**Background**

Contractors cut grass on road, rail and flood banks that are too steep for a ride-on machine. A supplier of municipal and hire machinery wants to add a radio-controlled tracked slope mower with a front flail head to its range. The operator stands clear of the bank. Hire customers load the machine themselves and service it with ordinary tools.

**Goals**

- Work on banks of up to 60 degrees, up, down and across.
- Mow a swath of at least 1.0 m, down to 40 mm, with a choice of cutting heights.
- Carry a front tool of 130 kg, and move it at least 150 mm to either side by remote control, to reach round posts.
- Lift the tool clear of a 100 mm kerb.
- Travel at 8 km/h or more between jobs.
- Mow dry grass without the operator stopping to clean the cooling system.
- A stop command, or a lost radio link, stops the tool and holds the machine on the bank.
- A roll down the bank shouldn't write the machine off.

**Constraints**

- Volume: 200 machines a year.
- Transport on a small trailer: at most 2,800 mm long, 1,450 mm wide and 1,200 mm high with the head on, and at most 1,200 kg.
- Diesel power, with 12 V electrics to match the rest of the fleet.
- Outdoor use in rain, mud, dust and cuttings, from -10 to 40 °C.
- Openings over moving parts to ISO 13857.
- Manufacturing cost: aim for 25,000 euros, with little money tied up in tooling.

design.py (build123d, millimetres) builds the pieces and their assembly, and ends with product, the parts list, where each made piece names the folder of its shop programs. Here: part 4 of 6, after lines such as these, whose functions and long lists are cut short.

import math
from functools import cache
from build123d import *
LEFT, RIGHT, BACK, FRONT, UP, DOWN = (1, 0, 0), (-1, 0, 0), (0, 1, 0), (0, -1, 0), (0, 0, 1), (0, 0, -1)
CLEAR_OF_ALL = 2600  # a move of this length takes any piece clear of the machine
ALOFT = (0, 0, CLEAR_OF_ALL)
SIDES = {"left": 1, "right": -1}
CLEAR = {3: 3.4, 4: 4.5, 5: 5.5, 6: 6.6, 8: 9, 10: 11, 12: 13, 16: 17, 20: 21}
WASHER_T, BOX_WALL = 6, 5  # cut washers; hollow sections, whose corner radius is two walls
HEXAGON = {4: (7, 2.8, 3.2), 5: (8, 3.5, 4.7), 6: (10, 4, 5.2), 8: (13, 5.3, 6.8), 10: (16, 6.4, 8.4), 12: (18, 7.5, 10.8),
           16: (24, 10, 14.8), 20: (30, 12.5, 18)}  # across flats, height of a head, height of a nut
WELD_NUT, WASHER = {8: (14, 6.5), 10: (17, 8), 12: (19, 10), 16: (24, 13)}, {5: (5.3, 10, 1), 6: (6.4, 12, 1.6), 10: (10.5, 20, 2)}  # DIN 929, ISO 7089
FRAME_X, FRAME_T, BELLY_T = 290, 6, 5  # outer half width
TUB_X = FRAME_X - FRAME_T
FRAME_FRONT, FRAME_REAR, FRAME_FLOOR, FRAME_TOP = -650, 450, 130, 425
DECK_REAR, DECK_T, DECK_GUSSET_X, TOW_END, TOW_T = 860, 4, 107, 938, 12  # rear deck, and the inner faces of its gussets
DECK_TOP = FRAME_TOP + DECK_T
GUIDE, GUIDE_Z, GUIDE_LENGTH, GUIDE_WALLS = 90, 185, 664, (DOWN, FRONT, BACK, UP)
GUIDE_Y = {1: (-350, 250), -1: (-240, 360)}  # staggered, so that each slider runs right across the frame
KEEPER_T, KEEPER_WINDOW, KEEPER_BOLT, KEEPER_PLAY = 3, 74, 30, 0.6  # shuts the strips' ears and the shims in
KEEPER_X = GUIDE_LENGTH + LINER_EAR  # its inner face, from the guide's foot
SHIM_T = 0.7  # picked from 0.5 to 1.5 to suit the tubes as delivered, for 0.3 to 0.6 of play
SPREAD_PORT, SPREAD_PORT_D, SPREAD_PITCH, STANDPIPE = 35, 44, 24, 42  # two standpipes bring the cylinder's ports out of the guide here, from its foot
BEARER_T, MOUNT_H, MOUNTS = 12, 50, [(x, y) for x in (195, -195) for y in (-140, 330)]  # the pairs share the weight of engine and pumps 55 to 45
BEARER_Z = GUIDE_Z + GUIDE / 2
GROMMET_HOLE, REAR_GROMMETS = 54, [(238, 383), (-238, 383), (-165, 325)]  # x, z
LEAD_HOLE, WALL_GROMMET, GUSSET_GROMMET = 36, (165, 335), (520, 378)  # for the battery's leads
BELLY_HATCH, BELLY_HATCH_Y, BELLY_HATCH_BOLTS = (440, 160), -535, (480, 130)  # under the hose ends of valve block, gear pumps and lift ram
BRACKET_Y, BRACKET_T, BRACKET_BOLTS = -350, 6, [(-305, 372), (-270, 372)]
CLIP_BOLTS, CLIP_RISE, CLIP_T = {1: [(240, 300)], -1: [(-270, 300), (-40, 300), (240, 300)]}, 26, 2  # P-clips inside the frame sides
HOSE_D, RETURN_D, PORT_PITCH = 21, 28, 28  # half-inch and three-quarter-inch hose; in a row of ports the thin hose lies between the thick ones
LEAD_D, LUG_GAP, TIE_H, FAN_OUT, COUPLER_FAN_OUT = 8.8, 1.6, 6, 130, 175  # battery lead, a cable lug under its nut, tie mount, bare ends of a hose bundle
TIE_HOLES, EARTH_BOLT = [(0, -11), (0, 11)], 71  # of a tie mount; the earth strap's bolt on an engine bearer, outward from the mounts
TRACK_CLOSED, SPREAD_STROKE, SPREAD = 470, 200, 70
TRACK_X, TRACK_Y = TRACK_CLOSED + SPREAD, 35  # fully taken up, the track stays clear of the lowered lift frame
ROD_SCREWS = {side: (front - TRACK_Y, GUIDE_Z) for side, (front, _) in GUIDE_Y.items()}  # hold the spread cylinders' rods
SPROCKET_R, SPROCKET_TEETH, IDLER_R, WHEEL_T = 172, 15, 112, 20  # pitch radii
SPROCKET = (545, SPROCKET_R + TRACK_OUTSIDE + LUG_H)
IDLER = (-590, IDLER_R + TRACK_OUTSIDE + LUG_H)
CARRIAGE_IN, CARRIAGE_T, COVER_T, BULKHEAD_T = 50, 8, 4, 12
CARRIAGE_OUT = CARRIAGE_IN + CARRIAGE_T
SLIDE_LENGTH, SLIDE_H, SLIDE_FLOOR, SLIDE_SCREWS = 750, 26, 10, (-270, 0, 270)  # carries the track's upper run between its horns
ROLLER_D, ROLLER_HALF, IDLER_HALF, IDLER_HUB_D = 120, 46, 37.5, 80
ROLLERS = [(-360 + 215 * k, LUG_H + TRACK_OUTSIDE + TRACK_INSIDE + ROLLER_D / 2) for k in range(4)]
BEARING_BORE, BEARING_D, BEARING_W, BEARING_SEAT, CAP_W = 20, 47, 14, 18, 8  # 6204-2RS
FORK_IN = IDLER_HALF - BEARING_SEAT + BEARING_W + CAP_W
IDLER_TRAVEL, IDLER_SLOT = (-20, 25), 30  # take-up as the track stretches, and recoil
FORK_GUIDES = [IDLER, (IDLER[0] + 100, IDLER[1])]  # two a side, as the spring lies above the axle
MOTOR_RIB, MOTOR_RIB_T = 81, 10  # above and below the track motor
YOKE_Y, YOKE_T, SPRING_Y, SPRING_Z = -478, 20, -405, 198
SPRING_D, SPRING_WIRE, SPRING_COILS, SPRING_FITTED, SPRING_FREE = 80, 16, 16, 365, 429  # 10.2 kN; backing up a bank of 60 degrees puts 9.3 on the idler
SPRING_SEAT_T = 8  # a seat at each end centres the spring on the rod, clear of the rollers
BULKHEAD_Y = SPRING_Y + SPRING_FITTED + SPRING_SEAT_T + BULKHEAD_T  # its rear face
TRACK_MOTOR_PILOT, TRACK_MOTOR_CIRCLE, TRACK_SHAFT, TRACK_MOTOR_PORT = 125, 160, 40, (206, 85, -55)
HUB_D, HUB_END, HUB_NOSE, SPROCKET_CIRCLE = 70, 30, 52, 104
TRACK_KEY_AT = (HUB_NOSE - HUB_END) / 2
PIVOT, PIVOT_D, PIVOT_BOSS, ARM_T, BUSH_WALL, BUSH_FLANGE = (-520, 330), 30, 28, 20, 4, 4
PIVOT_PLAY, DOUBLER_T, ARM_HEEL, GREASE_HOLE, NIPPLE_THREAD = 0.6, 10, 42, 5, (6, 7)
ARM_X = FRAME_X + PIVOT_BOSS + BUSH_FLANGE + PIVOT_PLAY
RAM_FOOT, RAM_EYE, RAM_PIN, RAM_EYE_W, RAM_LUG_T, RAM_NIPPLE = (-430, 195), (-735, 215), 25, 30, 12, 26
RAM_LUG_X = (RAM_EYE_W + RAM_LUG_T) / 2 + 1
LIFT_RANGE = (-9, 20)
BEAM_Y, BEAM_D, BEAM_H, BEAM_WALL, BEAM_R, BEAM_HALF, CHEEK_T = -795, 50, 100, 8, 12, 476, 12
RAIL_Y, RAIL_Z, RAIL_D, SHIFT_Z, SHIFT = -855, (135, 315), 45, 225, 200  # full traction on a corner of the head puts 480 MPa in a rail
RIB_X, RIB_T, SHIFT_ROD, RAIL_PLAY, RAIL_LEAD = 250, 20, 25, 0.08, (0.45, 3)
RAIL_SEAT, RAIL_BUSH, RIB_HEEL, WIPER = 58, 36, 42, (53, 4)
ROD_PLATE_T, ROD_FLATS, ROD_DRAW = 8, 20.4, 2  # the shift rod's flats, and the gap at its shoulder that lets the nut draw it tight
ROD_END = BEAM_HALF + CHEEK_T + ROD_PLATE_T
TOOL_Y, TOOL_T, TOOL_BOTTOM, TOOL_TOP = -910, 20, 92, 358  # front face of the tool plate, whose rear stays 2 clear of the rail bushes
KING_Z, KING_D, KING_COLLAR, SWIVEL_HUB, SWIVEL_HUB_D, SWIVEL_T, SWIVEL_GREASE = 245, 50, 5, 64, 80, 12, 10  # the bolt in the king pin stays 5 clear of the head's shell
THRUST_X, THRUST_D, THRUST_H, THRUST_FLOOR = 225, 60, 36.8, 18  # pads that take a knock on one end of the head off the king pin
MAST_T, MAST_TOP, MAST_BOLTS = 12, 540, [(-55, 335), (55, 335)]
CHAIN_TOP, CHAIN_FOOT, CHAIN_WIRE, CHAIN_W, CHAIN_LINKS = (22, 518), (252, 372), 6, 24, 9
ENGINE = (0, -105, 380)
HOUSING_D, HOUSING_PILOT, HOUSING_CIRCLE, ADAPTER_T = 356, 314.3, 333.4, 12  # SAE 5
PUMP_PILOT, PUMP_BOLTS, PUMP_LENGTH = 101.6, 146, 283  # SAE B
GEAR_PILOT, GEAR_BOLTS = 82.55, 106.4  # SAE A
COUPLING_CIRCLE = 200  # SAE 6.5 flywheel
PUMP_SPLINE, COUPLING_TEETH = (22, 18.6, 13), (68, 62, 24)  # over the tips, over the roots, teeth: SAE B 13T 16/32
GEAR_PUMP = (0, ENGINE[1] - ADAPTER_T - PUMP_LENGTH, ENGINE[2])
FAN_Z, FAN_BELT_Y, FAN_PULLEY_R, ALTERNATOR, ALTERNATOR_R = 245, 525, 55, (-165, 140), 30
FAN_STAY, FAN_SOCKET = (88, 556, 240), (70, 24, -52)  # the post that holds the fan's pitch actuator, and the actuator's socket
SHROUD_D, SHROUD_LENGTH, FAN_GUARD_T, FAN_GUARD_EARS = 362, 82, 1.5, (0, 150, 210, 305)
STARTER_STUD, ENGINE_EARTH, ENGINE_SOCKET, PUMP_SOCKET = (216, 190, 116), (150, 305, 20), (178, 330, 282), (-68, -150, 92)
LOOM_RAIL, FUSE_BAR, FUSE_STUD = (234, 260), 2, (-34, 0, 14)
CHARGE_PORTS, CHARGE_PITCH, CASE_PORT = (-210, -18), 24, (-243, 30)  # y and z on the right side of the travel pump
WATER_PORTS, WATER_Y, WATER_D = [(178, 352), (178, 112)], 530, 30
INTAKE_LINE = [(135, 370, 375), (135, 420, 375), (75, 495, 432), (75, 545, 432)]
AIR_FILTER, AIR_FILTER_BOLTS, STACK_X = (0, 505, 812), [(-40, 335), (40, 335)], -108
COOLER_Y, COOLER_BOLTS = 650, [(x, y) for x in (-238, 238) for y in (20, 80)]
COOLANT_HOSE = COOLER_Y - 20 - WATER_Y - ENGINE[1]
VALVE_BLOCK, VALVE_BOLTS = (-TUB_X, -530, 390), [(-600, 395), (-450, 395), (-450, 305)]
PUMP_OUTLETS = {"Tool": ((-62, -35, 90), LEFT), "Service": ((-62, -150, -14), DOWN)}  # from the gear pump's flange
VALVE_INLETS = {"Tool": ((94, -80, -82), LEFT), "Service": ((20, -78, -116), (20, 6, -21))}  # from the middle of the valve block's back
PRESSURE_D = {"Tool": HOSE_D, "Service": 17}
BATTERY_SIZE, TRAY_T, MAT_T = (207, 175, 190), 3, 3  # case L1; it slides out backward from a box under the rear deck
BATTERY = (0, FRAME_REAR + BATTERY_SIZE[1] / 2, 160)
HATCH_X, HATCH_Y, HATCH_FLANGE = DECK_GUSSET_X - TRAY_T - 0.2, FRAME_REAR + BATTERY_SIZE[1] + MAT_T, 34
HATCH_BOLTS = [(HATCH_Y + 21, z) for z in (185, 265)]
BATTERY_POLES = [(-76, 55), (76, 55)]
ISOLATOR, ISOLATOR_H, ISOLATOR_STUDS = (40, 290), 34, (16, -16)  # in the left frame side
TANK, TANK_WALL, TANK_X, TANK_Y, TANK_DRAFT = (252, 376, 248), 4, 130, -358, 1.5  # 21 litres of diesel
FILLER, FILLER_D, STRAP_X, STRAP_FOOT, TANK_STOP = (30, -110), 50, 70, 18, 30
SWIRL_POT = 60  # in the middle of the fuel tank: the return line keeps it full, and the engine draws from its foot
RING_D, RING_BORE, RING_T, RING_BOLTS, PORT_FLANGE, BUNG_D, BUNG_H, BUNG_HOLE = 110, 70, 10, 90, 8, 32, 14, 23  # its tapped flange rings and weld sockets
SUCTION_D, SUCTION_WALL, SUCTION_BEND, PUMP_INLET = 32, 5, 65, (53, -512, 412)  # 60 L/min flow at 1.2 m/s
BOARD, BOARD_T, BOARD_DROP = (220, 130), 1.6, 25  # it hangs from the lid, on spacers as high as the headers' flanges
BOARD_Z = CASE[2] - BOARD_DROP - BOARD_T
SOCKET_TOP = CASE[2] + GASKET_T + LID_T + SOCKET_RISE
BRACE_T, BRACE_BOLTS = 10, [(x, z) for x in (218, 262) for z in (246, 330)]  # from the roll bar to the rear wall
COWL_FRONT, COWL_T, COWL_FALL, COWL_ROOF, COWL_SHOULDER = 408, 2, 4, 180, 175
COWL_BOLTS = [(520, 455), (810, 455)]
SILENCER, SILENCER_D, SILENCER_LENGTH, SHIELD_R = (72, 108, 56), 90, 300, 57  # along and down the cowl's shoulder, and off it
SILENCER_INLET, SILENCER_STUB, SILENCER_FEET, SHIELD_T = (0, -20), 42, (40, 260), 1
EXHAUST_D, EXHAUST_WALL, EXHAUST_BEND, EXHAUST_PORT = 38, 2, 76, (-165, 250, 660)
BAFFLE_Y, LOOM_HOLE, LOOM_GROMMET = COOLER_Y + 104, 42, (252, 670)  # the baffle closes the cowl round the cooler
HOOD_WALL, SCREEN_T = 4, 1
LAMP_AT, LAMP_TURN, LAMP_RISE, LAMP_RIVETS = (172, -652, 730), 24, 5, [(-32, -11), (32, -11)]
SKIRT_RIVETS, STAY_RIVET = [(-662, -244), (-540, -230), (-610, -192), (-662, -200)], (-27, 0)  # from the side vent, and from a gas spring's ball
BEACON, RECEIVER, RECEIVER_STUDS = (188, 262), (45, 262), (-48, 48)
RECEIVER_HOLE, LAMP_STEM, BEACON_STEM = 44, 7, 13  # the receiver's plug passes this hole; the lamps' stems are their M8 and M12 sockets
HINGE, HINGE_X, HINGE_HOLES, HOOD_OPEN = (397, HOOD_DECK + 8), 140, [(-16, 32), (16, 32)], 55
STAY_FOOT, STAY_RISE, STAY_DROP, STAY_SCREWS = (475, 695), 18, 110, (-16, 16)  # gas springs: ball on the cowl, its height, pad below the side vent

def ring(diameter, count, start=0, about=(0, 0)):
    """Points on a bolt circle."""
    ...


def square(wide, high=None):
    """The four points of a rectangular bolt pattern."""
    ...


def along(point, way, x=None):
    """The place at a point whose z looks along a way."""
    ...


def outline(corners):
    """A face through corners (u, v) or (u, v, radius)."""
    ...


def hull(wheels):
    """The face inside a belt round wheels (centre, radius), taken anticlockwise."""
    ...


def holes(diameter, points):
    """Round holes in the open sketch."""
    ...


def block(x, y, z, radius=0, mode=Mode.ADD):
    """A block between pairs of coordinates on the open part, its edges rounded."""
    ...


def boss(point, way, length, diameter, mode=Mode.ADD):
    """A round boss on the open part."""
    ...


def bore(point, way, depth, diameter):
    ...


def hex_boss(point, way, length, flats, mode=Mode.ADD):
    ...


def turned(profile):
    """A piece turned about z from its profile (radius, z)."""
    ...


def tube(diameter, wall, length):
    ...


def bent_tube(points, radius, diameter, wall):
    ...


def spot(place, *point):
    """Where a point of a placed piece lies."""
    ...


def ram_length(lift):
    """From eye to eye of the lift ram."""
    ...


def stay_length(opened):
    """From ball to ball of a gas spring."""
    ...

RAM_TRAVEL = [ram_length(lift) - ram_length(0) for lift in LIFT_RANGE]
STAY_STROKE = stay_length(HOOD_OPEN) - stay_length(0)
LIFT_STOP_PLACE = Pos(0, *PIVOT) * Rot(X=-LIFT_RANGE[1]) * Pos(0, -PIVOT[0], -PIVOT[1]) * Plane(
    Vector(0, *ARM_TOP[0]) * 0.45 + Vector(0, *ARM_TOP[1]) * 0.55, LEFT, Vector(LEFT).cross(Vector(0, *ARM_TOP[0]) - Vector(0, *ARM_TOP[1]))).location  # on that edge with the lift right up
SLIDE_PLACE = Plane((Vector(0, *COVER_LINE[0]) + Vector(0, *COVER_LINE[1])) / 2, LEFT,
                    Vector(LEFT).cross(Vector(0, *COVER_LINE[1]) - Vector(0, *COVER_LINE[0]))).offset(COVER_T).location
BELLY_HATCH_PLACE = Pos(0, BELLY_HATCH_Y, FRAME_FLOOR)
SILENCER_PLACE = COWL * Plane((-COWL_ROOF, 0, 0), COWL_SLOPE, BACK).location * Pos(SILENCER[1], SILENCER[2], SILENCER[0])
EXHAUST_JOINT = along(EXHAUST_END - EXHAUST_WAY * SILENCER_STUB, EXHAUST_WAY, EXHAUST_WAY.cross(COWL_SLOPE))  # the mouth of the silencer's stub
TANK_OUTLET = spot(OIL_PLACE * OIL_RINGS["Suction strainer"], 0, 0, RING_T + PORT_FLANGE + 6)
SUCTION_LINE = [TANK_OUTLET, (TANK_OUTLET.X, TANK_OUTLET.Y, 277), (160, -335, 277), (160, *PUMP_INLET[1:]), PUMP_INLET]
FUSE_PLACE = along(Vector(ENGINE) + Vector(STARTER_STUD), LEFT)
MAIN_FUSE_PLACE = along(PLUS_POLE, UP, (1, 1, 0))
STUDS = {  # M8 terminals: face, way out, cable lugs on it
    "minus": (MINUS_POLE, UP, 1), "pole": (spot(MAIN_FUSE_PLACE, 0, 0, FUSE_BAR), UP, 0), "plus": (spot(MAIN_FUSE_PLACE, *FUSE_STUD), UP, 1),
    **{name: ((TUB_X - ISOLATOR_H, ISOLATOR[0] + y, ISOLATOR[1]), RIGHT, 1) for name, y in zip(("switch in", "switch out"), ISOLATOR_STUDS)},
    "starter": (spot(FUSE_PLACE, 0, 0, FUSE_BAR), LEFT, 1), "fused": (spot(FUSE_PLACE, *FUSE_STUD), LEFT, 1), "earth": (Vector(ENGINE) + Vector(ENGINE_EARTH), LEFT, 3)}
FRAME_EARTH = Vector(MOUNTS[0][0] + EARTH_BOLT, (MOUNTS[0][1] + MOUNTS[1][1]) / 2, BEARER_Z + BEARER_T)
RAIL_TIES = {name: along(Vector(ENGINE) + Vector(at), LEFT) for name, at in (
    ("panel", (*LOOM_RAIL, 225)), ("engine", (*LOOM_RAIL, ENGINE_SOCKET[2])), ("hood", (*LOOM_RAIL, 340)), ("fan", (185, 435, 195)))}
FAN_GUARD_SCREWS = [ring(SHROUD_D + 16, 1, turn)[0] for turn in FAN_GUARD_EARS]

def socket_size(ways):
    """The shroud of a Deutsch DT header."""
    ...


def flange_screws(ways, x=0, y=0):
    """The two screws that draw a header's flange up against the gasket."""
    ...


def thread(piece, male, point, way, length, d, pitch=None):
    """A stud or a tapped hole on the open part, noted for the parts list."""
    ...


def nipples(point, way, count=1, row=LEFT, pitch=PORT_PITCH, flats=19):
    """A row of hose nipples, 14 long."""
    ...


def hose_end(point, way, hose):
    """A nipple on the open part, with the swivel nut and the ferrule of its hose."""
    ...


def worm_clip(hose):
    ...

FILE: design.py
def make_silencer():
    r = SILENCER_D / 2
    with BuildPart() as silencer:
        add(turned([(0, 0), (r, 0, 3), (r, SILENCER_LENGTH, 8), (0, SILENCER_LENGTH)]))
        add(Pos(0, 0, SILENCER_LENGTH) * tube(EXHAUST_D, EXHAUST_WALL, 75))
        for z in SILENCER_FEET:
            block((-76, 76), (-SILENCER[2], 3 - SILENCER[2]), (z - 12, z + 12))
            block((-25, 25), (-SILENCER[2], -30), (z - 2, z + 2))
            boss((0, 0, z), BACK, SHIELD_R, 14)
            thread("Silencer", False, (0, SHIELD_R, z), FRONT, 12, 6)
            for x in (-66, 66):
                bore((x, -SILENCER[2], z), BACK, 3, CLEAR[6])
        add(Pos(0, 0, 1) * (tube(2 * SHIELD_R + 4, 2, SILENCER_LENGTH - 2) & Pos(-10, 0, 0) * Solid.make_box(20, 70, SILENCER_LENGTH)), mode=Mode.SUBTRACT)
        add(SILENCER_PLACE.inverse() * EXHAUST_JOINT * tube(EXHAUST_D, EXHAUST_WALL, SILENCER_STUB + 14))
    return silencer.part


def make_engine_mount():
    with BuildPart() as mount:
        add(turned([(0, 0), (32, 0), (32, 36, 6), (22, 36), (22, MOUNT_H - 10), (30, MOUNT_H - 10), (30, MOUNT_H, 3), (0, MOUNT_H)]))  # the steel cup limits the travel to 4 every way
        thread("Engine mount", True, (0, 0, 0), DOWN, 10, 10)
        thread("Engine mount", False, (0, 0, MOUNT_H), DOWN, 17, 10)
    return mount.part


def spline(tips, roots, teeth):
    return outline([ring(d, teeth, share * 360 / teeth)[k] for k in range(teeth) for d, share in ((roots, -0.32), (tips, -0.16), (tips, 0), (tips, 0.16), (roots, 0.32))])


def make_coupling_flange():
    with BuildPart() as flange:
        with BuildSketch(Plane.XY.offset(20)):
            Circle(108)
            holes(CLEAR[8], ring(COUPLING_CIRCLE, 6))
            add(spline(*COUPLING_TEETH), mode=Mode.SUBTRACT)
        extrude(amount=10)
    return flange.part


def make_coupling_hub():
    with BuildPart() as hub:
        boss((0, 0, 0), UP, 18, 56)
        extrude(Pos(0, 0, 18) * spline(*COUPLING_TEETH), 11.5)
        extrude(spline(*PUMP_SPLINE), 30, mode=Mode.SUBTRACT)
        thread("Coupling hub", False, (28, 0, 10), RIGHT, 28 - PUMP_SPLINE[1] / 2, 8)
    return hub.part


def make_travel_pump():
    with BuildPart() as pump:
        with BuildSketch(Plane.XZ):
            add(hull([((PUMP_BOLTS / 2, 0), 16), ((0, 8), 54), ((-PUMP_BOLTS / 2, 0), 16), ((0, -8), 54)]))
            holes(14, ring(PUMP_BOLTS, 2))
        extrude(amount=14)
        boss((0, 9, 0), FRONT, 70, PUMP_PILOT)
        for y in (-125, -PUMP_LENGTH + 10):
            block((-58, 58), (y, y + 95), (-66, 72), 14)  # rotating group
            block((-40, 40), (y + 20, y + 76), (66, 108), 4)  # its electric control
            boss((-72, y + 48, 90), LEFT, 144, 32)
        block((-68, 68), (-192, -108), (-70, 70), 6)
        block((-68, 68), (-PUMP_LENGTH, 22 - PUMP_LENGTH), (-52, 52), 3)
        block((PUMP_SOCKET[0], -30), (PUMP_SOCKET[1] - 15, PUMP_SOCKET[1] + 15), (65, PUMP_SOCKET[2] + 12))
        for side in (1, -1):
            nipples((side * 68, -150, 0), (side, 0, 0), 3, UP)
            thread("Travel pump", False, (side * GEAR_BOLTS / 2, -PUMP_LENGTH, 0), BACK, 20, 10)
        nipples((-58, *CHARGE_PORTS), RIGHT, 2, UP, CHARGE_PITCH)
        nipples((-58, *CASE_PORT), RIGHT)
        bore((0, -PUMP_LENGTH, 0), BACK, 7, GEAR_PILOT)
        bore((0, 9, 0), FRONT, 70, 22.1)
        bore((0, -41, 0), FRONT, 20, 40.1)
    return pump.part


def make_pump_shaft():
    with BuildPart() as shaft:
        add(turned([(0, -60.9), (20, -60.9), (20, -41.1), (11, -41.1), (11, ADAPTER_T), (0, ADAPTER_T)]))
        extrude(Pos(0, 0, ADAPTER_T) * spline(*PUMP_SPLINE), 28)
    return shaft.part


def make_gear_pump():
    inlet = Vector(PUMP_INLET) - Vector(GEAR_PUMP)
    with BuildPart() as pump:
        with BuildSketch(Plane.XZ):
            add(hull([((GEAR_BOLTS / 2, 0), 13), ((0, 6), 44), ((-GEAR_BOLTS / 2, 0), 13), ((0, -6), 44)]))
            holes(CLEAR[10], ring(GEAR_BOLTS, 2))
        extrude(amount=12)
        boss((0, 6, 0), FRONT, 180, GEAR_PILOT)
        block((-43, 43), (-110, -12), (-52, 52), 8)  # tool section
        block((-43, 43), (-188, -114), (-52, 52), 8)  # service section
        boss(inlet, RIGHT, 40, SUCTION_D + 10)
        boss(inlet, LEFT, 30, SUCTION_D)
        for name, ((x, y, z), way) in PUMP_OUTLETS.items():  # outlet elbows; the tool's rises over the pump
            port = 28 if name == "Tool" else 0
            block((x - 13, -38), (y - 14, y + 14), (port - 14, port + 14), 4)
            if port:
                boss((x, y, port), UP, z + 12 - port, 24)
            hose_end((x, y, z), way, PRESSURE_D[name])
    return pump.part


def make_suction_hose():
    """A loop under the pumps, which lets the engine rock."""
    return bent_tube(SUCTION_LINE, SUCTION_BEND, SUCTION_D + 2 * SUCTION_WALL, SUCTION_WALL)


def make_suction_clip():
    return worm_clip(SUCTION_D + 2 * SUCTION_WALL)


def port_flange():
    """On the open part: the flange with an O-ring that is bolted to a ring of the oil tank."""
    boss((0, 0, 0), UP, PORT_FLANGE, RING_D)
    for x, y in ring(RING_BOLTS, 4, 45):
        bore((x, y, 0), UP, PORT_FLANGE, CLEAR[8])


def make_suction_strainer():
    with BuildPart() as strainer:
        port_flange()
        add(turned([(0, -70), (34, -70, 4), (34, 0), (0, 0)]))
        boss((0, 0, PORT_FLANGE), UP, 36, SUCTION_D)
    return strainer.part


def make_weld_socket():
    with BuildPart() as socket:
        boss((0, 0, 0), UP, BUNG_H, BUNG_D)
        thread("Weld socket", False, (0, 0, 0), UP, BUNG_H, 22)
    return socket.part


def make_sight_glass():
    with BuildPart() as glass:
        hex_boss((0, 0, 0), UP, 8, 27)
        bore((0, 0, 8), DOWN, 2, 16)
        thread("Sight glass", True, (0, 0, 0), DOWN, 12, 22)
    return glass.part


def make_drain_fitting():
    """Takes the travel pump's leak oil."""
    with BuildPart() as port:
        hex_boss((0, 0, 0), UP, 6, 27)
        nipples((0, 0, 6), UP)
        thread("Drain fitting", True, (0, 0, 0), DOWN, 12, 22)
    return port.part


def make_drain_valve():
    """Opens when the drain hose is screwed on in place of its cap."""
    with BuildPart() as valve:
        hex_boss((0, 0, 0), UP, 8, 27)
        add(turned([(0, 8), (10, 8), (10, 12), (13, 12), (13, 26, 2), (0, 26)]))
        thread("Drain valve", True, (0, 0, 0), DOWN, 12, 22)
    return valve.part


def make_valve_block():
    with BuildPart() as valves:
        block((0, 94), (-95, 95), (-105, 95), 2)
        block((0, 34), (-95, -55), (40, 95), mode=Mode.SUBTRACT)
        nipples((53, 95, 65), BACK, 3)  # tool
        nipples((24, 95, -45), BACK, flats=30)  # return
        nipples((74, 95, -28), BACK, 2, UP, CHARGE_PITCH)  # charge for the travel pump, and the tool's leak oil
        for x, pitch, flats in ((SPREAD_PORT, SPREAD_PITCH, 19), (76, 18, 14)):
            nipples((x, 95, -85), BACK, 2, pitch=pitch, flats=flats)  # spread
        nipples((24, 30, -105), DOWN, 2, BACK, 18, 14)  # lift
        nipples((94, -60, 75), LEFT, 4, BACK, 18, 14)  # shift and spare
        for name, (at, way) in VALVE_INLETS.items():  # adapters from the pumps
            boss(at, -Vector(way), 16, 22)
            hose_end(at, way, PRESSURE_D[name])
        for y, z in (*((y, -75) for y in (-36, 0, 36, 72)), (0, -37), *((y, z) for y in (0, 36, 72) for z in (34, 72))):
            boss((94, y, z), LEFT, 48, 33)  # solenoid cartridges
            hex_boss((142, y, z), LEFT, 8, 17)
        block((94, 112), (-92, -48), (4, 28))
        for y, z in VALVE_BOLTS:
            thread("Valve block", False, (0, y - VALVE_BLOCK[1], z - VALVE_BLOCK[2]), LEFT, 18, 10)
    return valves.part


def make_return_filter():
    """Its bowl lets the oil out below the surface."""
    with BuildPart() as cartridge:
        port_flange()
        add(turned([(0, -215), (34, -215, 8), (34, 0), (33, 0), (33, 54, 6), (0, 54)]))
        boss((0, 0, 30), BACK, 38, 34)
        nipples((0, 38, 30), BACK, flats=30)
    return cartridge.part


def make_oil_filler():
    with BuildPart() as filler:
        port_flange()
        add(turned([(0, -75), (24, -75, 4), (24, 0), (24, 16), (33, 16), (33, 42, 6), (0, 42)]))
    return filler.part


def make_filler_cap():
    with BuildPart() as cap:
        add(turned([(0, -30), (22, -30), (FILLER_D / 2, -8), (FILLER_D / 2, 0), (32, 0), (32, 16), (36, 16), (36, 34, 4), (0, 34)]))
        for x, y in ring(80, 8):
            bore((x, y, 16), UP, 18, 14)
    return cap.part


def make_fuel_sender():
    r, depth = SWIRL_POT / 2, TANK[2] - TANK_WALL - 2
    with BuildPart() as sender:
        add(turned([(0, -depth), (r - 1, -depth), (r - 1, -10), (r, -6), (r, 0), (r + 9, 0), (r + 9, 20), (0, 20)]))
        block((-20, 20), (0, 42), (1, 19))
        block((-44, 0), (-10, 10), (3, 20))
        nipples((0, 42, 11), BACK, 2, pitch=18, flats=12)
    return sender.part


def make_battery():
    wide, long, high = BATTERY_SIZE
    with BuildPart() as battery:
        block((-wide / 2, wide / 2), (-long / 2, long / 2), (0, high), 4)
        for x, y in BATTERY_POLES:
            boss((x, y, high), UP, 6, 22)
            thread("Battery", True, (x, y, high + 6), UP, 14, 8)
    return battery.part


def make_battery_mat():
    """Squeezed from 5, it holds the battery against the frame's rear wall."""
    with BuildPart() as mat:
        block((-90, 90), (-MAT_T, 0), (-75, 75))
    return mat.part


def terminal_fuse(piece):
    x, _, high = FUSE_STUD
    with BuildPart() as fuse:
        block((x - 11, 11), (-11, 11), (0, FUSE_BAR))
        block((x - 11, x + 11), (-11, 11), (0, high))
        block((x - 11, -11), (-11, 11), (-5, 0))  # bears on the terminal's insulator, so that the nut can't turn it
        bore((0, 0, 0), UP, FUSE_BAR, 8.5)
        thread(piece, True, FUSE_STUD, UP, 12, 8)
    return fuse.part


def make_terminal_fuse():
    return terminal_fuse("Terminal fuse")


def make_main_fuse():
    return terminal_fuse("Main fuse")


def make_terminal_boot():
    """Stretched 3% over the nut of a live stud. The lug's barrel has a shrunk sleeve."""
    with BuildPart() as boot:
        add(turned([(0, 0), (10.5, 0), (10.5, 4), (9.5, 17, 3), (0, 17)]))
        hex_boss((0, 0, 0), UP, 14, HEXAGON[8][0] - 0.4, Mode.SUBTRACT)
    return boot.part


def make_isolator():
    """The switch sits behind the wall at z = 0, and its key in front."""
    with BuildPart() as switch:
        boss((0, 0, 0), DOWN, ISOLATOR_H, 56)
        thread("Isolator", True, (0, 0, 0), UP, 16, 22, 1.5)
        block((-10, 10), (-3, 3), (16, 42), 2)
        for x in ISOLATOR_STUDS:
            thread("Isolator", True, (x, 0, -ISOLATOR_H), DOWN, 14, 8)
    return switch.part


def make_stop_button():
    with BuildPart() as button:
        add(turned([(0, -44), (10, -44), (10, 0), (15, 0), (15, 10), (9, 10), (9, 18), (20, 18), (20, 30, 6), (0, 30)]))
        thread("Stop button", True, (0, 0, 0), DOWN, 14, 22, 1.5)
    return button.part


def make_panel_nut():
    with BuildPart() as nut:
        hex_boss((0, 0, 0), UP, 6, 27)
        thread("Panel nut", False, (0, 0, 0), UP, 6, 22, 1.5)
    return nut.part


def make_key_panel():
    with BuildPart() as panel:
        block((-86, 86), (-38, 38), (0, 6), 2)
        with BuildSketch():
            RectangleRounded(130, 60, 4)
        extrude(amount=-36)
        boss((40, 0, 6), UP, 8, 28)
        block((38, 42), (-11, 11), (14, 36), 1)
        for x in (-50, -30, -10, 10):
            boss((x, 0, 6), UP, 3, 12)
        for x in (-77, 77):
            bore((x, 0, 0), UP, 6, CLEAR[6])
    return panel.part


def grommet(hole, wall):
    r = hole / 2
    return turned([(r - 5, -4), (r - 1, -4), (r + 2, 0), (r, 0), (r, wall), (r + 3, wall), (r + 3, wall + 4), (r - 5, wall + 4)])


def make_grommet():
    return grommet(GROMMET_HOLE, BELLY_T)


def make_lead_grommet():
    return grommet(LEAD_HOLE, BELLY_T)


def make_loom_grommet():
    return grommet(LOOM_HOLE, COWL_T)


def make_thumb_screw():
    with BuildPart() as screw:
        add(turned([(0, 0), (6, 0), (6, 10), (12, 10), (12, 15, 1), (0, 15)]))
        thread("Thumb screw", True, (0, 0, 0), DOWN, 10, 6)
    return screw.part


def make_header(ways):
    """Stands on the board. Its flange has two blind threaded inserts."""
    long, wide = socket_size(ways)
    with BuildPart() as header:
        with BuildSketch():
            RectangleRounded(long, wide, 3)
        extrude(amount=SOCKET_TOP - BOARD_Z - BOARD_T)
        with BuildSketch(Plane.XY.offset(BOARD_DROP)):
            RectangleRounded(long + 7, wide + 8, 6)
            SlotOverall(long + 16, 8)
        extrude(amount=-7)
        for x, y in flange_screws(ways):
            thread(f"Header {ways}", False, (x, y, BOARD_DROP), DOWN, 6, 3)
    return header.part


def make_board_spacer():
    with BuildPart() as spacer:
        hex_boss((0, 0, 0), UP, BOARD_DROP, 5.5)
        for z, way in ((0, UP), (BOARD_DROP, DOWN)):
            thread("Board spacer", False, (0, 0, z), way, 10, 3)
    return spacer.part


def p_clip(diameter):
    with BuildPart() as clip:
        block((0, CLIP_T), (-9, 9), (-9, CLIP_RISE))
        add(along((CLIP_T + diameter / 2, -9, CLIP_RISE), BACK) * tube(diameter + 2 * CLIP_T, CLIP_T, 18))
        bore((0, 0, 0), LEFT, CLIP_T, CLEAR[6])
    return clip.part


def make_hose_clip():
    return p_clip(RETURN_D)


def make_lead_clip():
    return p_clip(LEAD_D)


def tie_loop(half):
    """On the open part: a foot, and the loop that a cable tie passes."""
    block((-8, 8), (-half, half), (0, 2))
    block((-5, 5), (-4, 4), (2, TIE_H))
    block((-3, 3), (-4, 4), (2, TIE_H - 2), mode=Mode.SUBTRACT)


def make_tie_bridge():
    with BuildPart() as bridge:
        tie_loop(8)
    return bridge.part


def make_tie_mount():
    with BuildPart() as mount:
        tie_loop(16)
        for x, y in TIE_HOLES:
            bore((x, y, 0), UP, 2, 4.2)
    return mount.part


def make_led_strip():
    with BuildPart() as lamp:
        block((-80, 80), (-6, 11), (0.5, 14), 4)
        block((-39, 39), (-4, 7), (0, 2))  # it stands on this pad, so its ends clear an uneven floor
        for k in range(8):
            add(Pos(17 * k - 59.5, 2.5, 14) * turned([(0, 0), (4.4, 0), (3.5, 2), (0, 3)]))
        for x, y in LAMP_RIVETS:
            block((x - 7, x + 7), (y - 3.5, 0), (0, SCREEN_T))
            bore((x, y, 0), UP, SCREEN_T, 4.2)
        boss((0, 0, 1), DOWN, LAMP_STEM + 1, 8)
    return lamp.part


def make_beacon_base():
    with BuildPart() as base:
        add(turned([(0, 0), (30, 0), (30, 10), (27, 16), (0, 16)]))
        thread("Beacon base", True, (0, 0, 0), DOWN, BEACON_STEM, 12)
    return base.part


def make_beacon_lens():
    return turned([(0, 0), (23, 0), (21, 28, 7), (0, 28)])


def make_receiver():
    with BuildPart() as receiver:
        with BuildSketch():
            RectangleRounded(148, 96, 24)
        extrude(amount=10)
        with BuildSketch(Plane.XY.offset(10)):
            RectangleRounded(134, 84, 24)
        extrude(amount=44, taper=3)
        fillet(receiver.edges().group_by(Axis.Z)[-1], 10)
        with BuildSketch(Plane.XZ.offset(47)):
            add(outline([(-34, 8), (34, 8), (30, 46, 8), (10, 68, 8), (-10, 68, 8), (-30, 46, 8)]))  # aerial cover
        extrude(amount=-60)
        block((-20, 20), (-47, -45), (16, 38), mode=Mode.SUBTRACT)  # display
        block((-15, 15), (-11, 11), (-10, 1), 3)  # Deutsch DT socket, 8 ways
        for x in RECEIVER_STUDS:
            thread("Receiver", True, (x, 0, 0), DOWN, 12, 5)
    return receiver.part


def hinge_leaf(knuckles):
    block((-28, 28), (-42, -9), (-8, -4))
    for x0, x1 in knuckles:
        boss((x0, 0, 0), LEFT, x1 - x0, 15)
        block((x0, x1), (-10, 0), (-7, -4))
    for x, y in HINGE_HOLES:
        bore((x, -y, -8), UP, 4, CLEAR[6])


def make_hood_leaf():
    with BuildPart() as leaf:
        hinge_leaf([(-11.9, 11.9)])
        bore((-12, 0, 0), LEFT, 24, 8.1)
    return leaf.part


def make_cowl_leaf():
    with BuildPart() as leaf:
        hinge_leaf([(-28, -12), (12, 28)])
        boss((-12, 0, 0), LEFT, 24, 8)
    return leaf.part


def ball_plate(wide, high, hole, points):
    with BuildPart() as plate:
        with BuildSketch():
            RectangleRounded(wide, high, 6)
        extrude(amount=2)
        add(turned([(0, 2), (6, 2), (6, 7), (3, 9), (3, STAY_RISE), (0, STAY_RISE)]))
        with Locations((0, 0, STAY_RISE)):
            Sphere(5)
        for u, v in points:
            bore((u, v, 0), UP, 2, hole)
    return plate.part


def make_hood_ball():
    return ball_plate(70, 32, 4.2, [STAY_RIVET])


def make_cowl_ball():
    return ball_plate(28, 48, CLEAR[6], [(0, v) for v in STAY_SCREWS])


def ball_socket(z, opening):
    """The end of a gas spring on the open part."""
    block((-6, 7), (-7.5, 7.5), (z - 10, z + 10), 3)
    with Locations(along((0, 0, z), opening)):
        Sphere(5.05, mode=Mode.SUBTRACT)
    bore((0, 0, z), opening, 8, 8.4)


def make_stay_rod():
    piston = stay_length(0) - 30
    with BuildPart() as rod:
        add(turned([(0, 8), (4, 8), (4, piston - 10), (7.9, piston - 10), (7.9, piston), (0, piston)]))
        ball_socket(0, RIGHT)
    return rod.part


def make_stay_barrel():
    end = stay_length(0)
    gland = end - 40 - STAY_STROKE
    with BuildPart() as barrel:
        add(turned([(0, end - 25), (8, end - 25), (8, gland), (4.05, gland), (4.05, gland - 40), (9, gland - 40), (9, end - 20), (5, end - 16), (5, end - 8), (0, end - 8)]))
        ball_socket(end, LEFT)
    return barrel.part


def make_hood_knob():
    with BuildPart() as knob:
        add(turned([(0, 0), (9, 0), (11, 12), (23, 14), (23, 32, 4), (0, 32)]))
        for x, y in ring(54, 6):
            bore((x, y, 10), UP, 24, 15)
        thread("Hood knob", True, (0, 0, 0), DOWN, 20, 8)
    return knob.part


# ======== Where each copy lies, on which body, how it is joined and in which order it goes in

places, bodies, joins = {}, {"frame": []}, []
joints, loops, couples, springs, stops = [], [], [], [], []


class Stage:
    """A sub-assembly that is built aside. Its places and ways are given in its own frame."""

    def __init__(self, name, body="frame", frame=Location()):
        self.name, self.body, self.frame, self.steps = name, body, frame, []

    def point(self, *at):
        return spot(self.frame, *at)

    def way(self, way):
        return self.point(*way) - self.frame.position

    def copy(self, piece, place, body=None, **joined):
        places.setdefault(piece, []).append(self.frame * (place if isinstance(place, Location) else Pos(*place)))
        name = f"{piece}-{len(places[piece])}"
        bodies.setdefault(body or self.body, []).append(name)
        for how, others in joined.items():
            joins.extend([name, other, how] for other in ([others] if isinstance(others, str) else others))
        return name

    def step(self, names, way=None, travel=CLEAR_OF_ALL, **more):
        """The way that these copies come from, or a list of moves from their place outward."""
        if isinstance(way, list):
            more["path"] = [self.way(move) for move in way]
        elif way:
            more.update({"from": self.way(way), "travel": travel})
        self.steps.append({"put": names, **more})

    def put(self, piece, place, way=None, travel=CLEAR_OF_ALL, body=None, **joined):
        name = self.copy(piece, place, body, **joined)
        self.step([name], way, travel)
        return name

    def fasten(self, piece, points, way, body=None, around=None, out=UP, **joined):
        """Screws or nuts that bear on the work at these points, and come from that way, or from outside and around what is there."""
        names = [self.copy(piece, along(p, way), body, **joined) for p in points]
        length = piece.rpartition("x")[2]
        travel = int(length) + 2 if length.isdigit() else 20
        self.step(names, way if around is None else [Vector(way) * travel, *around, Vector(out) * CLEAR_OF_ALL], travel)
        return names

    def on_washers(self, piece, size, points, way):
        self.fasten(f"Washer M{size}", points, way)
        self.fasten(piece, [Vector(p) + Vector(way) * WASHER[size][2] for p in points], way)

    def take(self, other, way=None, travel=CLEAR_OF_ALL, **more):
        self.steps.append({"group": other.name, "steps": other.steps})
        self.step(["@" + other.name], way, travel, **more)

    def joint(self, name, kind, on, at, axis, moves=None, **more):
        joints.append({"name": name, "type": kind, "on": on, "moves": moves or name, "at": self.point(*at), "axis": self.way(axis), **more})


def at_x(x, points):
    return [(x, y, z) for y, z in points]


def at_y(y, points):
    return [(x, y, z) for x, z in points]


def across(side, x, y, z):
    """A place whose x points outward on that side."""
    return Pos(side * x, y, z) * Rot(Z=90 - 90 * side)

def guide_wall(side, y, way, off, x=0):
    """On one wall of a guide, so far outside it and so far from its foot: x points out of the mouth."""
    return along(Vector(side * (x - TUB_X), y, GUIDE_Z) + Vector(way) * (GUIDE / 2 + off), way, (side, 0, 0))


def fit_liners(s):
    for hand, side in SIDES.items():
        for which, y in zip(("front", "rear"), GUIDE_Y[side]):
            sleeve = Stage(f"{hand} {which} liners")
            for piece, off in (("Guide liner", -BOX_WALL - SHIM_T), ("Liner shim", -BOX_WALL)):
                for way in GUIDE_WALLS:
                    sleeve.put(piece, guide_wall(side, y, way, off), way)
            s.take(sleeve, (side, 0, 0))
            s.put("Liner keeper", across(side, KEEPER_X - TUB_X, y, GUIDE_Z), (side, 0, 0))
            for way in (FRONT, BACK):
                s.fasten("Bolt M10x12", [guide_wall(side, y, way, WELD_NUT[10][1] + KEEPER_T, KEEPER_X - KEEPER_BOLT).position], way)


def weld_frame():
    s = Stage("frame weldment")
    belly = s.put("Belly", (0, 0, 0))
    plates = {side: s.put(f"{hand.title()} frame side", (side * (FRAME_X - FRAME_T / 2), 0, 0), (side, 0, 0), weld=belly) for hand, side in SIDES.items()}
    for side in (1, -1):
        for y in GUIDE_Y[side]:
            guide = s.put("Guide", across(side, -TUB_X, y, GUIDE_Z), (side, 0, 0), weld=list(plates.values()))
            for way in (FRONT, BACK):
                s.fasten("Weld nut M10", [guide_wall(side, y, way, 0, KEEPER_X - KEEPER_BOLT).position], way, weld=guide)
        hub = s.put("Pivot boss", along((side * FRAME_X, *PIVOT), (side, 0, 0)), (side, 0, 0), weld=plates[side])
        s.put("Pivot doubler", (side * (FRAME_X + DOUBLER_T / 2), *PIVOT), (side, 0, 0), weld=[plates[side], hub])
        s.put("Lift stop", LIFT_STOP_PLACE * across(side, FRAME_X, 0, 0), (side, 0, 0), weld=plates[side])
    for side in (1, -1):
        s.put("Engine bearer", across(side, MOUNTS[0][0], (MOUNTS[0][1] + MOUNTS[1][1]) / 2, BEARER_Z), UP, weld=[plates[side], "Guide-3", "Guide-4"])
        s.put("Ram lug", (side * RAM_LUG_X, *RAM_FOOT), UP, weld="Guide-1")
        s.fasten("Weld nut M10", at_x(side * TUB_X, BRACKET_BOLTS), (-side, 0, 0), around=[], weld=plates[side])
    s.fasten("Weld nut M12", [(side * x, FRAME_REAR - BELLY_T, z) for side in (1, -1) for x, z in BRACE_BOLTS], FRONT, around=[], weld=belly)
    s.fasten("Weld nut M8", [spot(BELLY_HATCH_PLACE, *p, BELLY_T) for p in square(*BELLY_HATCH_BOLTS)], UP, weld=belly)
    deck = s.put("Rear deck", (0, 0, 0), UP, weld=belly)
    for side in (1, -1):
        s.fasten("Weld nut M8", at_x(side * (FRAME_X - COWL_T - DECK_T), COWL_BOLTS), (-side, 0, 0), around=[], weld=deck)
    gussets = [s.put("Deck gusset", (side * (DECK_GUSSET_X + BELLY_T / 2), FRAME_REAR, FRAME_TOP), BACK, weld=[belly, deck]) for side in (1, -1)]
    s.put("Tow eye", (0, TOW_END, FRAME_TOP - 10), BACK, weld=gussets)
    s.put("Battery tray", (0, 0, 0), DOWN, weld=[belly, *gussets])
    return s


def add_bearings(s, hubs, centre, half, fixed):
    """Two sealed bearings, pressed into a wheel from both ends. They slide onto the axle, where the dust caps clamp them."""
    for side, hub in zip((1, -1), hubs):
        out, seat = (side, 0, 0), half - BEARING_SEAT
        place = along((side * seat, *centre), out)
        s.step([s.copy("Outer ring", place, press=hub), s.copy("Inner ring", place, fixed)], out)
        s.put("Dust cap", place * Pos(0, 0, BEARING_W), out, body=fixed)


def build_idler(hand, frame):
    fork = Stage(f"{hand} fork", f"{hand} tensioner", frame)
    yoke = fork.put("Fork yoke", along((0, YOKE_Y, SPRING_Z), BACK))
    for side in (1, -1):
        arm = fork.put("Fork arm", (side * (FORK_IN + CARRIAGE_T / 2), 0, 0), (side, 0, 0), weld=yoke)
        fork.fasten("Weld nut M12", [(side * FORK_IN, *FORK_GUIDES[1])], (-side, 0, 0), around=[], weld=arm)
    fork.put("Tension rod", along((0, YOKE_Y, SPRING_Z), FRONT), BACK)
    fork.put("Nut M20", along((0, YOKE_Y + YOKE_T, SPRING_Z), BACK), BACK)
    fork.put("Lock nut M20", along((0, SPRING_Y - SPRING_SEAT_T, SPRING_Z), FRONT), BACK)  # sets the spring's force
    fork.put("Spring seat", along((0, SPRING_Y, SPRING_Z), BACK), BACK)
    spring = fork.put("Recoil spring", along((0, SPRING_Y, SPRING_Z), BACK), BACK)
    fork.put("Spring seat", along((0, SPRING_Y + SPRING_FITTED, SPRING_Z), FRONT), BACK, body=f"{hand} carriage")
    springs.append({"copy": spring, "from": [fork.body, fork.point(0, SPRING_Y, SPRING_Z)], "to": [f"{hand} carriage", fork.point(0, SPRING_Y + SPRING_FITTED, SPRING_Z)]})
    idler = Stage(f"{hand} idler", f"{hand} idler", frame)
    place = along((0, *IDLER), LEFT)
    hub = idler.put("Idler hub", place)
    wheel = idler.put("Idler wheel", place, LEFT, weld=hub)
    idler.put("Idler axle", place, LEFT, body=fork.body)
    add_bearings(idler, [hub, hub], IDLER, IDLER_HALF, fork.body)
    return fork, idler, wheel


def build_track_unit(hand, side):
    out, inward = (side, 0, 0), (-side, 0, 0)
    s = Stage(f"{hand} track unit", f"{hand} carriage", Pos(side * TRACK_X, TRACK_Y, 0))
    s.joint(f"{hand} spread", "slide", "frame", (-side * TRACK_X / 2, *ROD_SCREWS[side]), out, s.body, range=[-SPREAD, SPREAD_STROKE - SPREAD])
    plate_x = side * (CARRIAGE_IN + CARRIAGE_T / 2)
    inner = s.put("Inner carriage plate", (-plate_x, 0, 0))
    cover, off_cover = Stage(f"{hand} carriage cover", s.body, s.frame), Plane(SLIDE_PLACE).z_dir
    sheet = cover.put("Carriage cover", (0, 0, 0), weld=inner)
    cover.fasten("Clinch nut", [spot(SLIDE_PLACE, 0, v, -COVER_T) for v in SLIDE_SCREWS], -off_cover, press=sheet)
    s.take(cover, out)
    webs = [sheet, s.put("Spring bulkhead", along((0, BULKHEAD_Y, SPRING_Z), FRONT), out, weld=inner)]
    outer = s.put("Outer carriage plate", (plate_x, 0, 0), out, weld=webs)
    for y in GUIDE_Y[side]:
        s.put("Slider", across(-side, CARRIAGE_OUT, y - TRACK_Y, GUIDE_Z), inward, weld=inner)
    for end in (1, -1):
        s.put("Motor rib", Pos(-side * CARRIAGE_OUT, 0, SPROCKET[1] + end * MOTOR_RIB) * Rot(Y=90 + 90 * side), inward, weld=inner)
    s.put("Track slide", SLIDE_PLACE, UP)
    s.on_washers("Screw M6x20", 6, [spot(SLIDE_PLACE, 0, v, SLIDE_FLOOR) for v in SLIDE_SCREWS], off_cover)

    foot = across(side, -TUB_X - TRACK_X, *ROD_SCREWS[side])
    cylinder = [s.copy("Spread barrel", foot, "frame"), s.copy("Spread rod", foot * Pos(60 + SPREAD, 0))]
    s.step(cylinder, inward)
    s.fasten("Sunk screw M12x30", [(-side * CARRIAGE_IN, *ROD_SCREWS[side])], out)
    stops.extend({"joint": f"{hand} spread", "at": end, "between": cylinder} for end in (-SPREAD, SPREAD_STROKE - SPREAD))

    fork, idler, wheel = build_idler(hand, s.frame)
    s.take(fork, FRONT)
    s.take(idler, FRONT)
    nut = s.put("Lock nut M20", along((0, BULKHEAD_Y, SPRING_Z), BACK), [(0, 150, 0), (0, 0, -CLEAR_OF_ALL)], body=fork.body)  # sets the track's sag
    for end in (-side, side):
        for centre, bolt in zip(FORK_GUIDES, ("Bolt M12x40", "Bolt M12x35")):
            bush = s.put("Slide bush", along((end * (FORK_IN + CARRIAGE_T), *centre), (end, 0, 0)), (end, 0, 0), body=fork.body)
            s.fasten(bolt, [(end * (FORK_IN + CARRIAGE_T + 14), *centre)], (end, 0, 0), fork.body)
    s.joint(fork.body, "slide", s.body, (0, *IDLER), BACK, range=[0, IDLER_TRAVEL[1]], holds_by="load")
    s.joint(idler.body, "hinge", fork.body, (0, *IDLER), LEFT)
    followers = {idler.body: wheel}

    for k, centre in enumerate(ROLLERS, 1):
        roller = Stage(f"{hand} roller {k}", f"{hand} roller {k}", s.frame)
        place = along((0, *centre), LEFT)
        followers[roller.body] = roller.put("Track roller", place)
        roller.put("Roller axle", place, LEFT, body=s.body)
        add_bearings(roller, 2 * [followers[roller.body]], centre, ROLLER_HALF, s.body)
        s.take(roller, DOWN)
        s.joint(roller.body, "hinge", s.body, (0, *centre), LEFT)
        for end in (1, -1):
            s.fasten("Bolt M12x25", [(end * CARRIAGE_OUT, *centre)], (end, 0, 0))

    drive = f"{hand} sprocket"
    middle = along((0, *SPROCKET), out, (0, 0, -side))
    flange = middle * Pos(0, 0, -CARRIAGE_OUT)
    s.step([s.copy(f"{hand.title()} track motor", flange), s.copy("Track motor shaft", flange, drive)], inward)
    s.fasten("Bolt M12x25", at_x(-side * CARRIAGE_IN, ring(TRACK_MOTOR_CIRCLE, 4, 45, SPROCKET)), out)
    s.put("Key 12x8", middle * Pos(TRACK_SHAFT / 2 - 5, 0, TRACK_KEY_AT), (0, 0, -side), 20, drive)
    s.put("Sprocket hub", middle, out, body=drive)
    sprocket = s.put("Sprocket", along((0, *SPROCKET), LEFT), out, body=drive)
    s.fasten("Bolt M12x40", [spot(middle, x, y, WHEEL_T / 2) for x, y in ring(SPROCKET_CIRCLE, 6, 30)], out, drive)
    s.put("End washer", middle * Pos(0, 0, HUB_NOSE), out, body=drive)
    s.fasten("Bolt M16x30", [spot(middle, 0, 0, HUB_NOSE + WASHER_T)], out, drive)
    s.joint(drive, "hinge", s.body, (0, *SPROCKET), LEFT)

    track = s.copy("Rubber track", (0, 0, 0))
    s.step([track], in_place="wound")  # endless, and levered over the wheels with the idler drawn back; it travels with the sprocket
    stops.extend({"joint": fork.body, "at": end, "between": pair} for end, pair in ((0, [nut, webs[1]]), (IDLER_TRAVEL[1], [bush, outer])))
    couples.extend({"follows": body, "drive": drive, "between": [copy, sprocket], "belt": track} for body, copy in followers.items())
    return s


def build_lift():
    s = Stage("lift frame", "lift frame")
    beam = s.put("Lift beam", (-BEAM_HALF, BEAM_Y, SHIFT_Z))
    arms = {}
    for side in (1, -1):
        s.put("Lift cheek", (side * (BEAM_HALF + CHEEK_T / 2), 0, 0), (side, 0, 0), weld=beam)
        s.put("Ram lug", Pos(side * RAM_LUG_X, *RAM_EYE) * Rot(X=180), BACK, weld=beam)
        arms[side] = s.put("Lift arm", (side * (ARM_X + ARM_T / 2), 0, 0), BACK, weld=beam)
    for side, arm in arms.items():
        s.put("Pivot bush", along((side * ARM_X, *PIVOT), (side, 0, 0)), (-side, 0, 0), 100, press=arm)
        s.fasten("Grease nipple", [(side * (ARM_X + ARM_T / 2), PIVOT[0] + ARM_HEEL, PIVOT[1])], BACK)

    tool = Stage("tool plate", "tool plate")
    plate = tool.put("Tool plate", (0, TOOL_Y, 0))
    tool.put("King pin", along((0, TOOL_Y, KING_Z), FRONT), FRONT, weld=plate)
    ribs = {side: tool.put("Tool rib", (side * (RIB_X + RIB_T / 2), 0, 0), BACK, weld=plate) for side in (1, -1)}
    for side, rib in ribs.items():
        for z in RAIL_Z:
            place = along((side * (RIB_X + RIB_T), RAIL_Y, z), (-side, 0, 0))
            bush = tool.put("Rail bush", place, (side, 0, 0), press=rib)
            tool.put("Rail wiper", place * Rot(X=180), (side, 0, 0), press=bush)
            tool.put("Rail wiper", place * Pos(0, 0, RAIL_BUSH - WIPER[1]), [(-side * 20, 0, 0), Vector(BACK) * CLEAR_OF_ALL], press=bush)
        tool.fasten("Grease nipple", [(side * (RIB_X + RIB_T / 2), RAIL_Y + RIB_HEEL, z) for z in RAIL_Z], BACK)
        tool.put("Thrust pad", along((side * THRUST_X, TOOL_Y, KING_Z), FRONT), FRONT)
        tool.on_washers("Cap screw M10x30", 10, [(side * THRUST_X, TOOL_Y - THRUST_FLOOR, KING_Z)], FRONT)
    mast = Stage("mast", tool.body)
    post = mast.put("Mast", (0, TOOL_Y, 0))
    mast.fasten("Chain pin", [(side * CHAIN_TOP[0], TOOL_Y - MAST_T, CHAIN_TOP[1]) for side in (1, -1)], FRONT, weld=post)
    tool.take(mast, FRONT)
    tool.fasten("Bolt M12x25", at_y(TOOL_Y - MAST_T, MAST_BOLTS), FRONT)
    cylinder = [tool.copy("Shift barrel", along((0, RAIL_Y, SHIFT_Z), LEFT)), tool.copy("Shift rod", (0, RAIL_Y, SHIFT_Z), s.body)]
    tool.step(cylinder, BACK)
    s.take(tool, FRONT)
    s.step([s.copy("Rail", along((0, RAIL_Y, z), LEFT)) for z in RAIL_Z], RIGHT)
    for side in (1, -1):
        s.put("Rail end plate", (side * (ROD_END - ROD_PLATE_T / 2), 0, 0), FRONT)
        s.fasten("Bolt M16x30", [(side * ROD_END, RAIL_Y, z) for z in RAIL_Z], (side, 0, 0))
    s.put("Rod washer", along((-ROD_END, RAIL_Y, SHIFT_Z), RIGHT), RIGHT)
    s.put("Lock nut M20", along((-ROD_END - WASHER_T, RAIL_Y, SHIFT_Z), RIGHT), RIGHT)
    s.joint("lift", "hinge", "frame", (0, *PIVOT), RIGHT, s.body, range=LIFT_RANGE)
    s.joint("side shift", "slide", s.body, (0, RAIL_Y, SHIFT_Z), LEFT, tool.body, range=[-SHIFT, SHIFT])
    stops.extend({"joint": "side shift", "at": end, "between": cylinder} for end in (-SHIFT, SHIFT))
    return s


def fit_lift(s):
    place = Pos(0, *RAM_FOOT) * Rot(X=-math.degrees(math.asin((RAM_EYE[1] - RAM_FOOT[1]) / ram_length(0))))
    s.step([s.copy("Lift barrel", place, "lift barrel"), s.copy("Lift rod", place, "lift rod")], [(0, 0, 68), (0, 130, 0), ALOFT])
    for body, y in (("lift barrel", 0), ("lift rod", -ram_length(0))):
        s.fasten("Grease nipple", [spot(place, 0, y, RAM_NIPPLE)], spot(place, *UP) - place.position, body)
    s.take(build_lift(), [(0, 0, -15), Vector(FRONT) * CLEAR_OF_ALL])  # its arms pass under the lift stops
    for side in (1, -1):
        head = ARM_X + ARM_T + PIVOT_PLAY
        s.put("Pivot pin", along((side * head, *PIVOT), (-side, 0, 0)), (side, 0, 0))
        s.fasten("Bolt M16x60", [(side * (head + 6), *PIVOT)], (side, 0, 0))
    for eye, body in ((RAM_FOOT, "frame"), (RAM_EYE, "lift frame")):
        face = RAM_LUG_X + RAM_LUG_T / 2
        s.put("Ram pin", along((-face, *eye), LEFT), RIGHT, 80, body)
        s.fasten("Pin washer", [(face, *eye)], LEFT, body)
        s.fasten("Bolt M10x20", [(face + WASHER_T, *eye)], LEFT, body)
    s.joint("ram pivot", "hinge", "frame", (0, *RAM_FOOT), RIGHT, "lift barrel")
    s.joint("ram stroke", "slide", "lift barrel", spot(place, 0, -150, 0), spot(place, *FRONT) - place.position, "lift rod", range=RAM_TRAVEL)
    loops.append({"between": ["lift rod", "lift frame"], "at": (0, *RAM_EYE), "axis": RIGHT})
    stops.extend({"joint": "lift", "at": end, "between": pair} for end, pair in zip(LIFT_RANGE, (["Lift barrel-1", "Lift rod-1"], ["Lift arm-1", "Lift stop-1"])))


def push_on(s, piece, place, length, stub):
    """A straight hose on its stub, with a worm-drive clip at each end."""
    way = spot(place, *UP) - place.position
    hose = s.put(piece, place, way, press=stub)
    s.step([s.copy("Small worm clip", place * Pos(0, 0, z), clamp=hose) for z in (11, length - 11)], way)
    return hose


def build_power_pack():
    s = Stage("power pack", frame=Pos(*ENGINE))
    axis = along((0, 0, 0), BACK)
    pulleys = {"fan": ("Fan pulley", 0, FAN_Z), "alternator": ("Alternator pulley", *ALTERNATOR)}
    s.step([s.copy("Engine", (0, 0, 0)), s.copy("Crankshaft", axis, "crank"), *(s.copy(piece, along((x, FAN_BELT_Y, z), BACK), body) for body, (piece, x, z) in pulleys.items())])
    s.step([s.copy("Fan belt", (0, FAN_BELT_Y, 0))], in_place="wound")  # endless, and laid on with the alternator swung in
    s.joint("crank", "hinge", "frame", (0, 250, 0), BACK)
    for body, (piece, x, z) in pulleys.items():
        s.joint(body, "hinge", "frame", (x, FAN_BELT_Y, z), BACK)
        couples.append({"follows": body, "drive": "crank", "between": [piece + "-1", "Crankshaft-1"], "belt": "Fan belt-1"})
    mounts = [s.frame.inverse() * place for place in RAIL_TIES.values()]
    s.step([s.copy("Tie mount", place) for place in mounts], LEFT)
    s.fasten("Screw M4x8", [spot(place, *p, 2) for place in mounts for p in TIE_HOLES], LEFT)
    s.put("Coupling flange", axis, FRONT, body="crank")
    s.fasten("Bolt M8x25", at_y(20, ring(COUPLING_CIRCLE, 6)), FRONT, "crank")
    s.put("Pump adapter", (0, 0, 0), FRONT)
    s.fasten("Bolt M10x30", at_y(-ADAPTER_T, ring(HOUSING_CIRCLE, 8, 22.5)), FRONT)
    pump = Stage("pump", "crank", s.frame)
    pump.step([pump.copy("Travel pump", (0, -ADAPTER_T, 0), "frame"), pump.copy("Pump shaft", axis * Pos(0, 0, -ADAPTER_T))])
    pump.put("Coupling hub", axis, BACK)
    pump.fasten("Set screw M8x16", [(PUMP_SPLINE[0] / 2 + 16, 10, 0)], LEFT)
    s.take(pump, FRONT)
    s.fasten("Bolt M12x30", at_y(-ADAPTER_T - 14, ring(PUMP_BOLTS, 2)), FRONT)
    s.put("Gear pump", (0, -ADAPTER_T - PUMP_LENGTH, 0), FRONT)
    s.fasten("Cap screw M10x30", at_y(-ADAPTER_T - PUMP_LENGTH - 12, ring(GEAR_BOLTS, 2)), FRONT)
    suction = Stage("suction hose")
    hose = suction.put("Suction hose", (0, 0, 0), press=["Gear pump-1", "Suction strainer-1"])
    for place in (along(TANK_OUTLET, DOWN, BACK), along(PUMP_INLET, LEFT, UP)):
        suction.put("Suction clip", place * Pos(0, 0, 16), -Plane(place).z_dir, 26, clamp=hose)
    s.take(suction, [(32, 0, 0), Vector(DOWN) * CLEAR_OF_ALL])
    s.put("Large worm clip", along(INTAKE_LINE[0], BACK, UP) * Pos(0, 0, 11), BACK, clamp="Intake hose-1")
    hose = s.put("Intake hose", (0, 0, 0), BACK, press="Engine-1")
    s.put("Large worm clip", along(INTAKE_LINE[-1], FRONT) * Pos(0, 0, 11), BACK, clamp=hose)
    s.put("Air filter", Vector(AIR_FILTER) - Vector(ENGINE), BACK, press=hose)
    s.fasten("Bolt M8x16", at_y(504, AIR_FILTER_BOLTS), BACK)
    s.put("Fan actuator", (0, FAN_STAY[1], FAN_Z), BACK)
    s.fasten("Bolt M8x20", [Vector(FAN_STAY) + Vector(0, 6, 0)], BACK)
    s.put("Fan guard", (0, COOLER_Y - SHROUD_LENGTH - ENGINE[1], FAN_Z), BACK)  # hangs on the fan's neck until the cooler is in
    s.put("Fan", along((0, FAN_BELT_Y + 25, FAN_Z), BACK), BACK, body="fan")
    return s


def fit_power(s):
    s.put("Valve block", VALVE_BLOCK, UP)
    s.fasten("Bolt M10x20", at_x(-FRAME_X, VALVE_BOLTS), RIGHT)
    s.put("Isolator", along((TUB_X, *ISOLATOR), LEFT), [(-60, 0, 0), ALOFT])
    s.put("Panel nut", along((FRAME_X, *ISOLATOR), LEFT), LEFT)
    s.step([s.copy("Grommet", along((x, FRAME_REAR, z), FRONT)) for x, z in REAR_GROMMETS], FRONT, 20)
    s.put("Lead grommet", along(*at_y(FRAME_REAR, [WALL_GROMMET]), FRONT), FRONT, 20)
    s.put("Lead grommet", along((DECK_GUSSET_X, *GUSSET_GROMMET), LEFT), LEFT, 20)
    s.put("Battery", BATTERY, BACK)
    for side, piece in ((1, "Lead clip"), (-1, "Hose clip")):
        s.step([s.copy(piece, across(-side, -TUB_X, y, z)) for y, z in CLIP_BOLTS[side]], [(-side * 20, 0, 0), ALOFT])
        s.fasten("Screw M6x8", at_x(side * (TUB_X - CLIP_T), CLIP_BOLTS[side]), (-side, 0, 0), around=[(-side * 30, 0, 0)])
    seat = BEARER_Z + BEARER_T
    s.fasten("Engine mount", [(x, y, seat) for x, y in MOUNTS], UP)
    s.take(build_power_pack(), UP)
    for x, y in MOUNTS:
        s.fasten("Bolt M10x25", [(x, y, seat + MOUNT_H + 10)], UP, around=[(math.copysign(60, x), 0, 0)] if y > ENGINE[1] else None)
    s.put("Terminal fuse", FUSE_PLACE, [(20, 0, 0), ALOFT])
    s.put("Main fuse", MAIN_FUSE_PLACE, [(0, 0, 20), Vector(BACK) * CLEAR_OF_ALL])
    s.fasten("Bolt M8x12", [FRAME_EARTH + Vector(UP) * LUG_GAP], UP, around=[])
    reach = {UP: {"around": [], "out": BACK}, RIGHT: {"around": [(0, 0, 70), (0, -120, 0)]}, LEFT: {"around": [(36, 0, 0)]}}
    seats = {name: (Vector(point) + Vector(way) * lugs * LUG_GAP, way) for name, (point, way, lugs) in STUDS.items()}
    nuts = {name: s.fasten("Nut M8", [point], way, **reach[way]) for name, (point, way) in seats.items()}
    for name, (point, way) in seats.items():
        if name not in ("minus", "earth"):
            s.fasten("Terminal boot", [point], way, press=nuts[name], **{**reach, UP: {"around": [(0, 80, 0), (0, 0, -30)], "out": BACK}}[way])
    hatch = Stage("battery hatch")
    cover = hatch.put("Battery hatch", (0, 0, 0))
    hatch.put("Battery strap", (0, HATCH_Y, BATTERY[2] + BATTERY_SIZE[2]), FRONT, weld=cover)
    for side in (1, -1):
        hatch.fasten("Weld nut M8", at_x(side * (HATCH_X - TRAY_T), HATCH_BOLTS), (-side, 0, 0), weld=cover)
    hatch.put("Battery mat", (0, HATCH_Y, BATTERY[2] + BATTERY_SIZE[2] / 2), FRONT, glue=cover)
    s.take(hatch, BACK)
    for side in (1, -1):
        s.fasten("Bolt M8x16", at_x(side * DECK_GUSSET_X, HATCH_BOLTS), (side, 0, 0))
    hoses = [push_on(s, "Coolant hose", along(Vector(ENGINE) + Vector(x, WATER_Y, z), BACK), COOLANT_HOSE, "Engine-1") for x, z in WATER_PORTS]
    s.put("Cooler", (0, COOLER_Y, DECK_TOP), BACK, press=hoses)
    for side in (1, -1):
        ears = [(x, COOLER_Y - SHROUD_LENGTH - FAN_GUARD_T, ENGINE[2] + FAN_Z + z) for x, z in FAN_GUARD_SCREWS if side * x > 0]
        s.fasten("Screw M6x10", ears, FRONT, around=[(0, 0, -12), (side * 110, 0, 0)])
    for piece, z, way in (("Bolt M8x25", DECK_TOP + 8, UP), ("Lock nut M8", FRAME_TOP, DOWN)):
        s.fasten(piece, [(x, COOLER_Y + y, z) for x, y in COOLER_BOLTS], way)
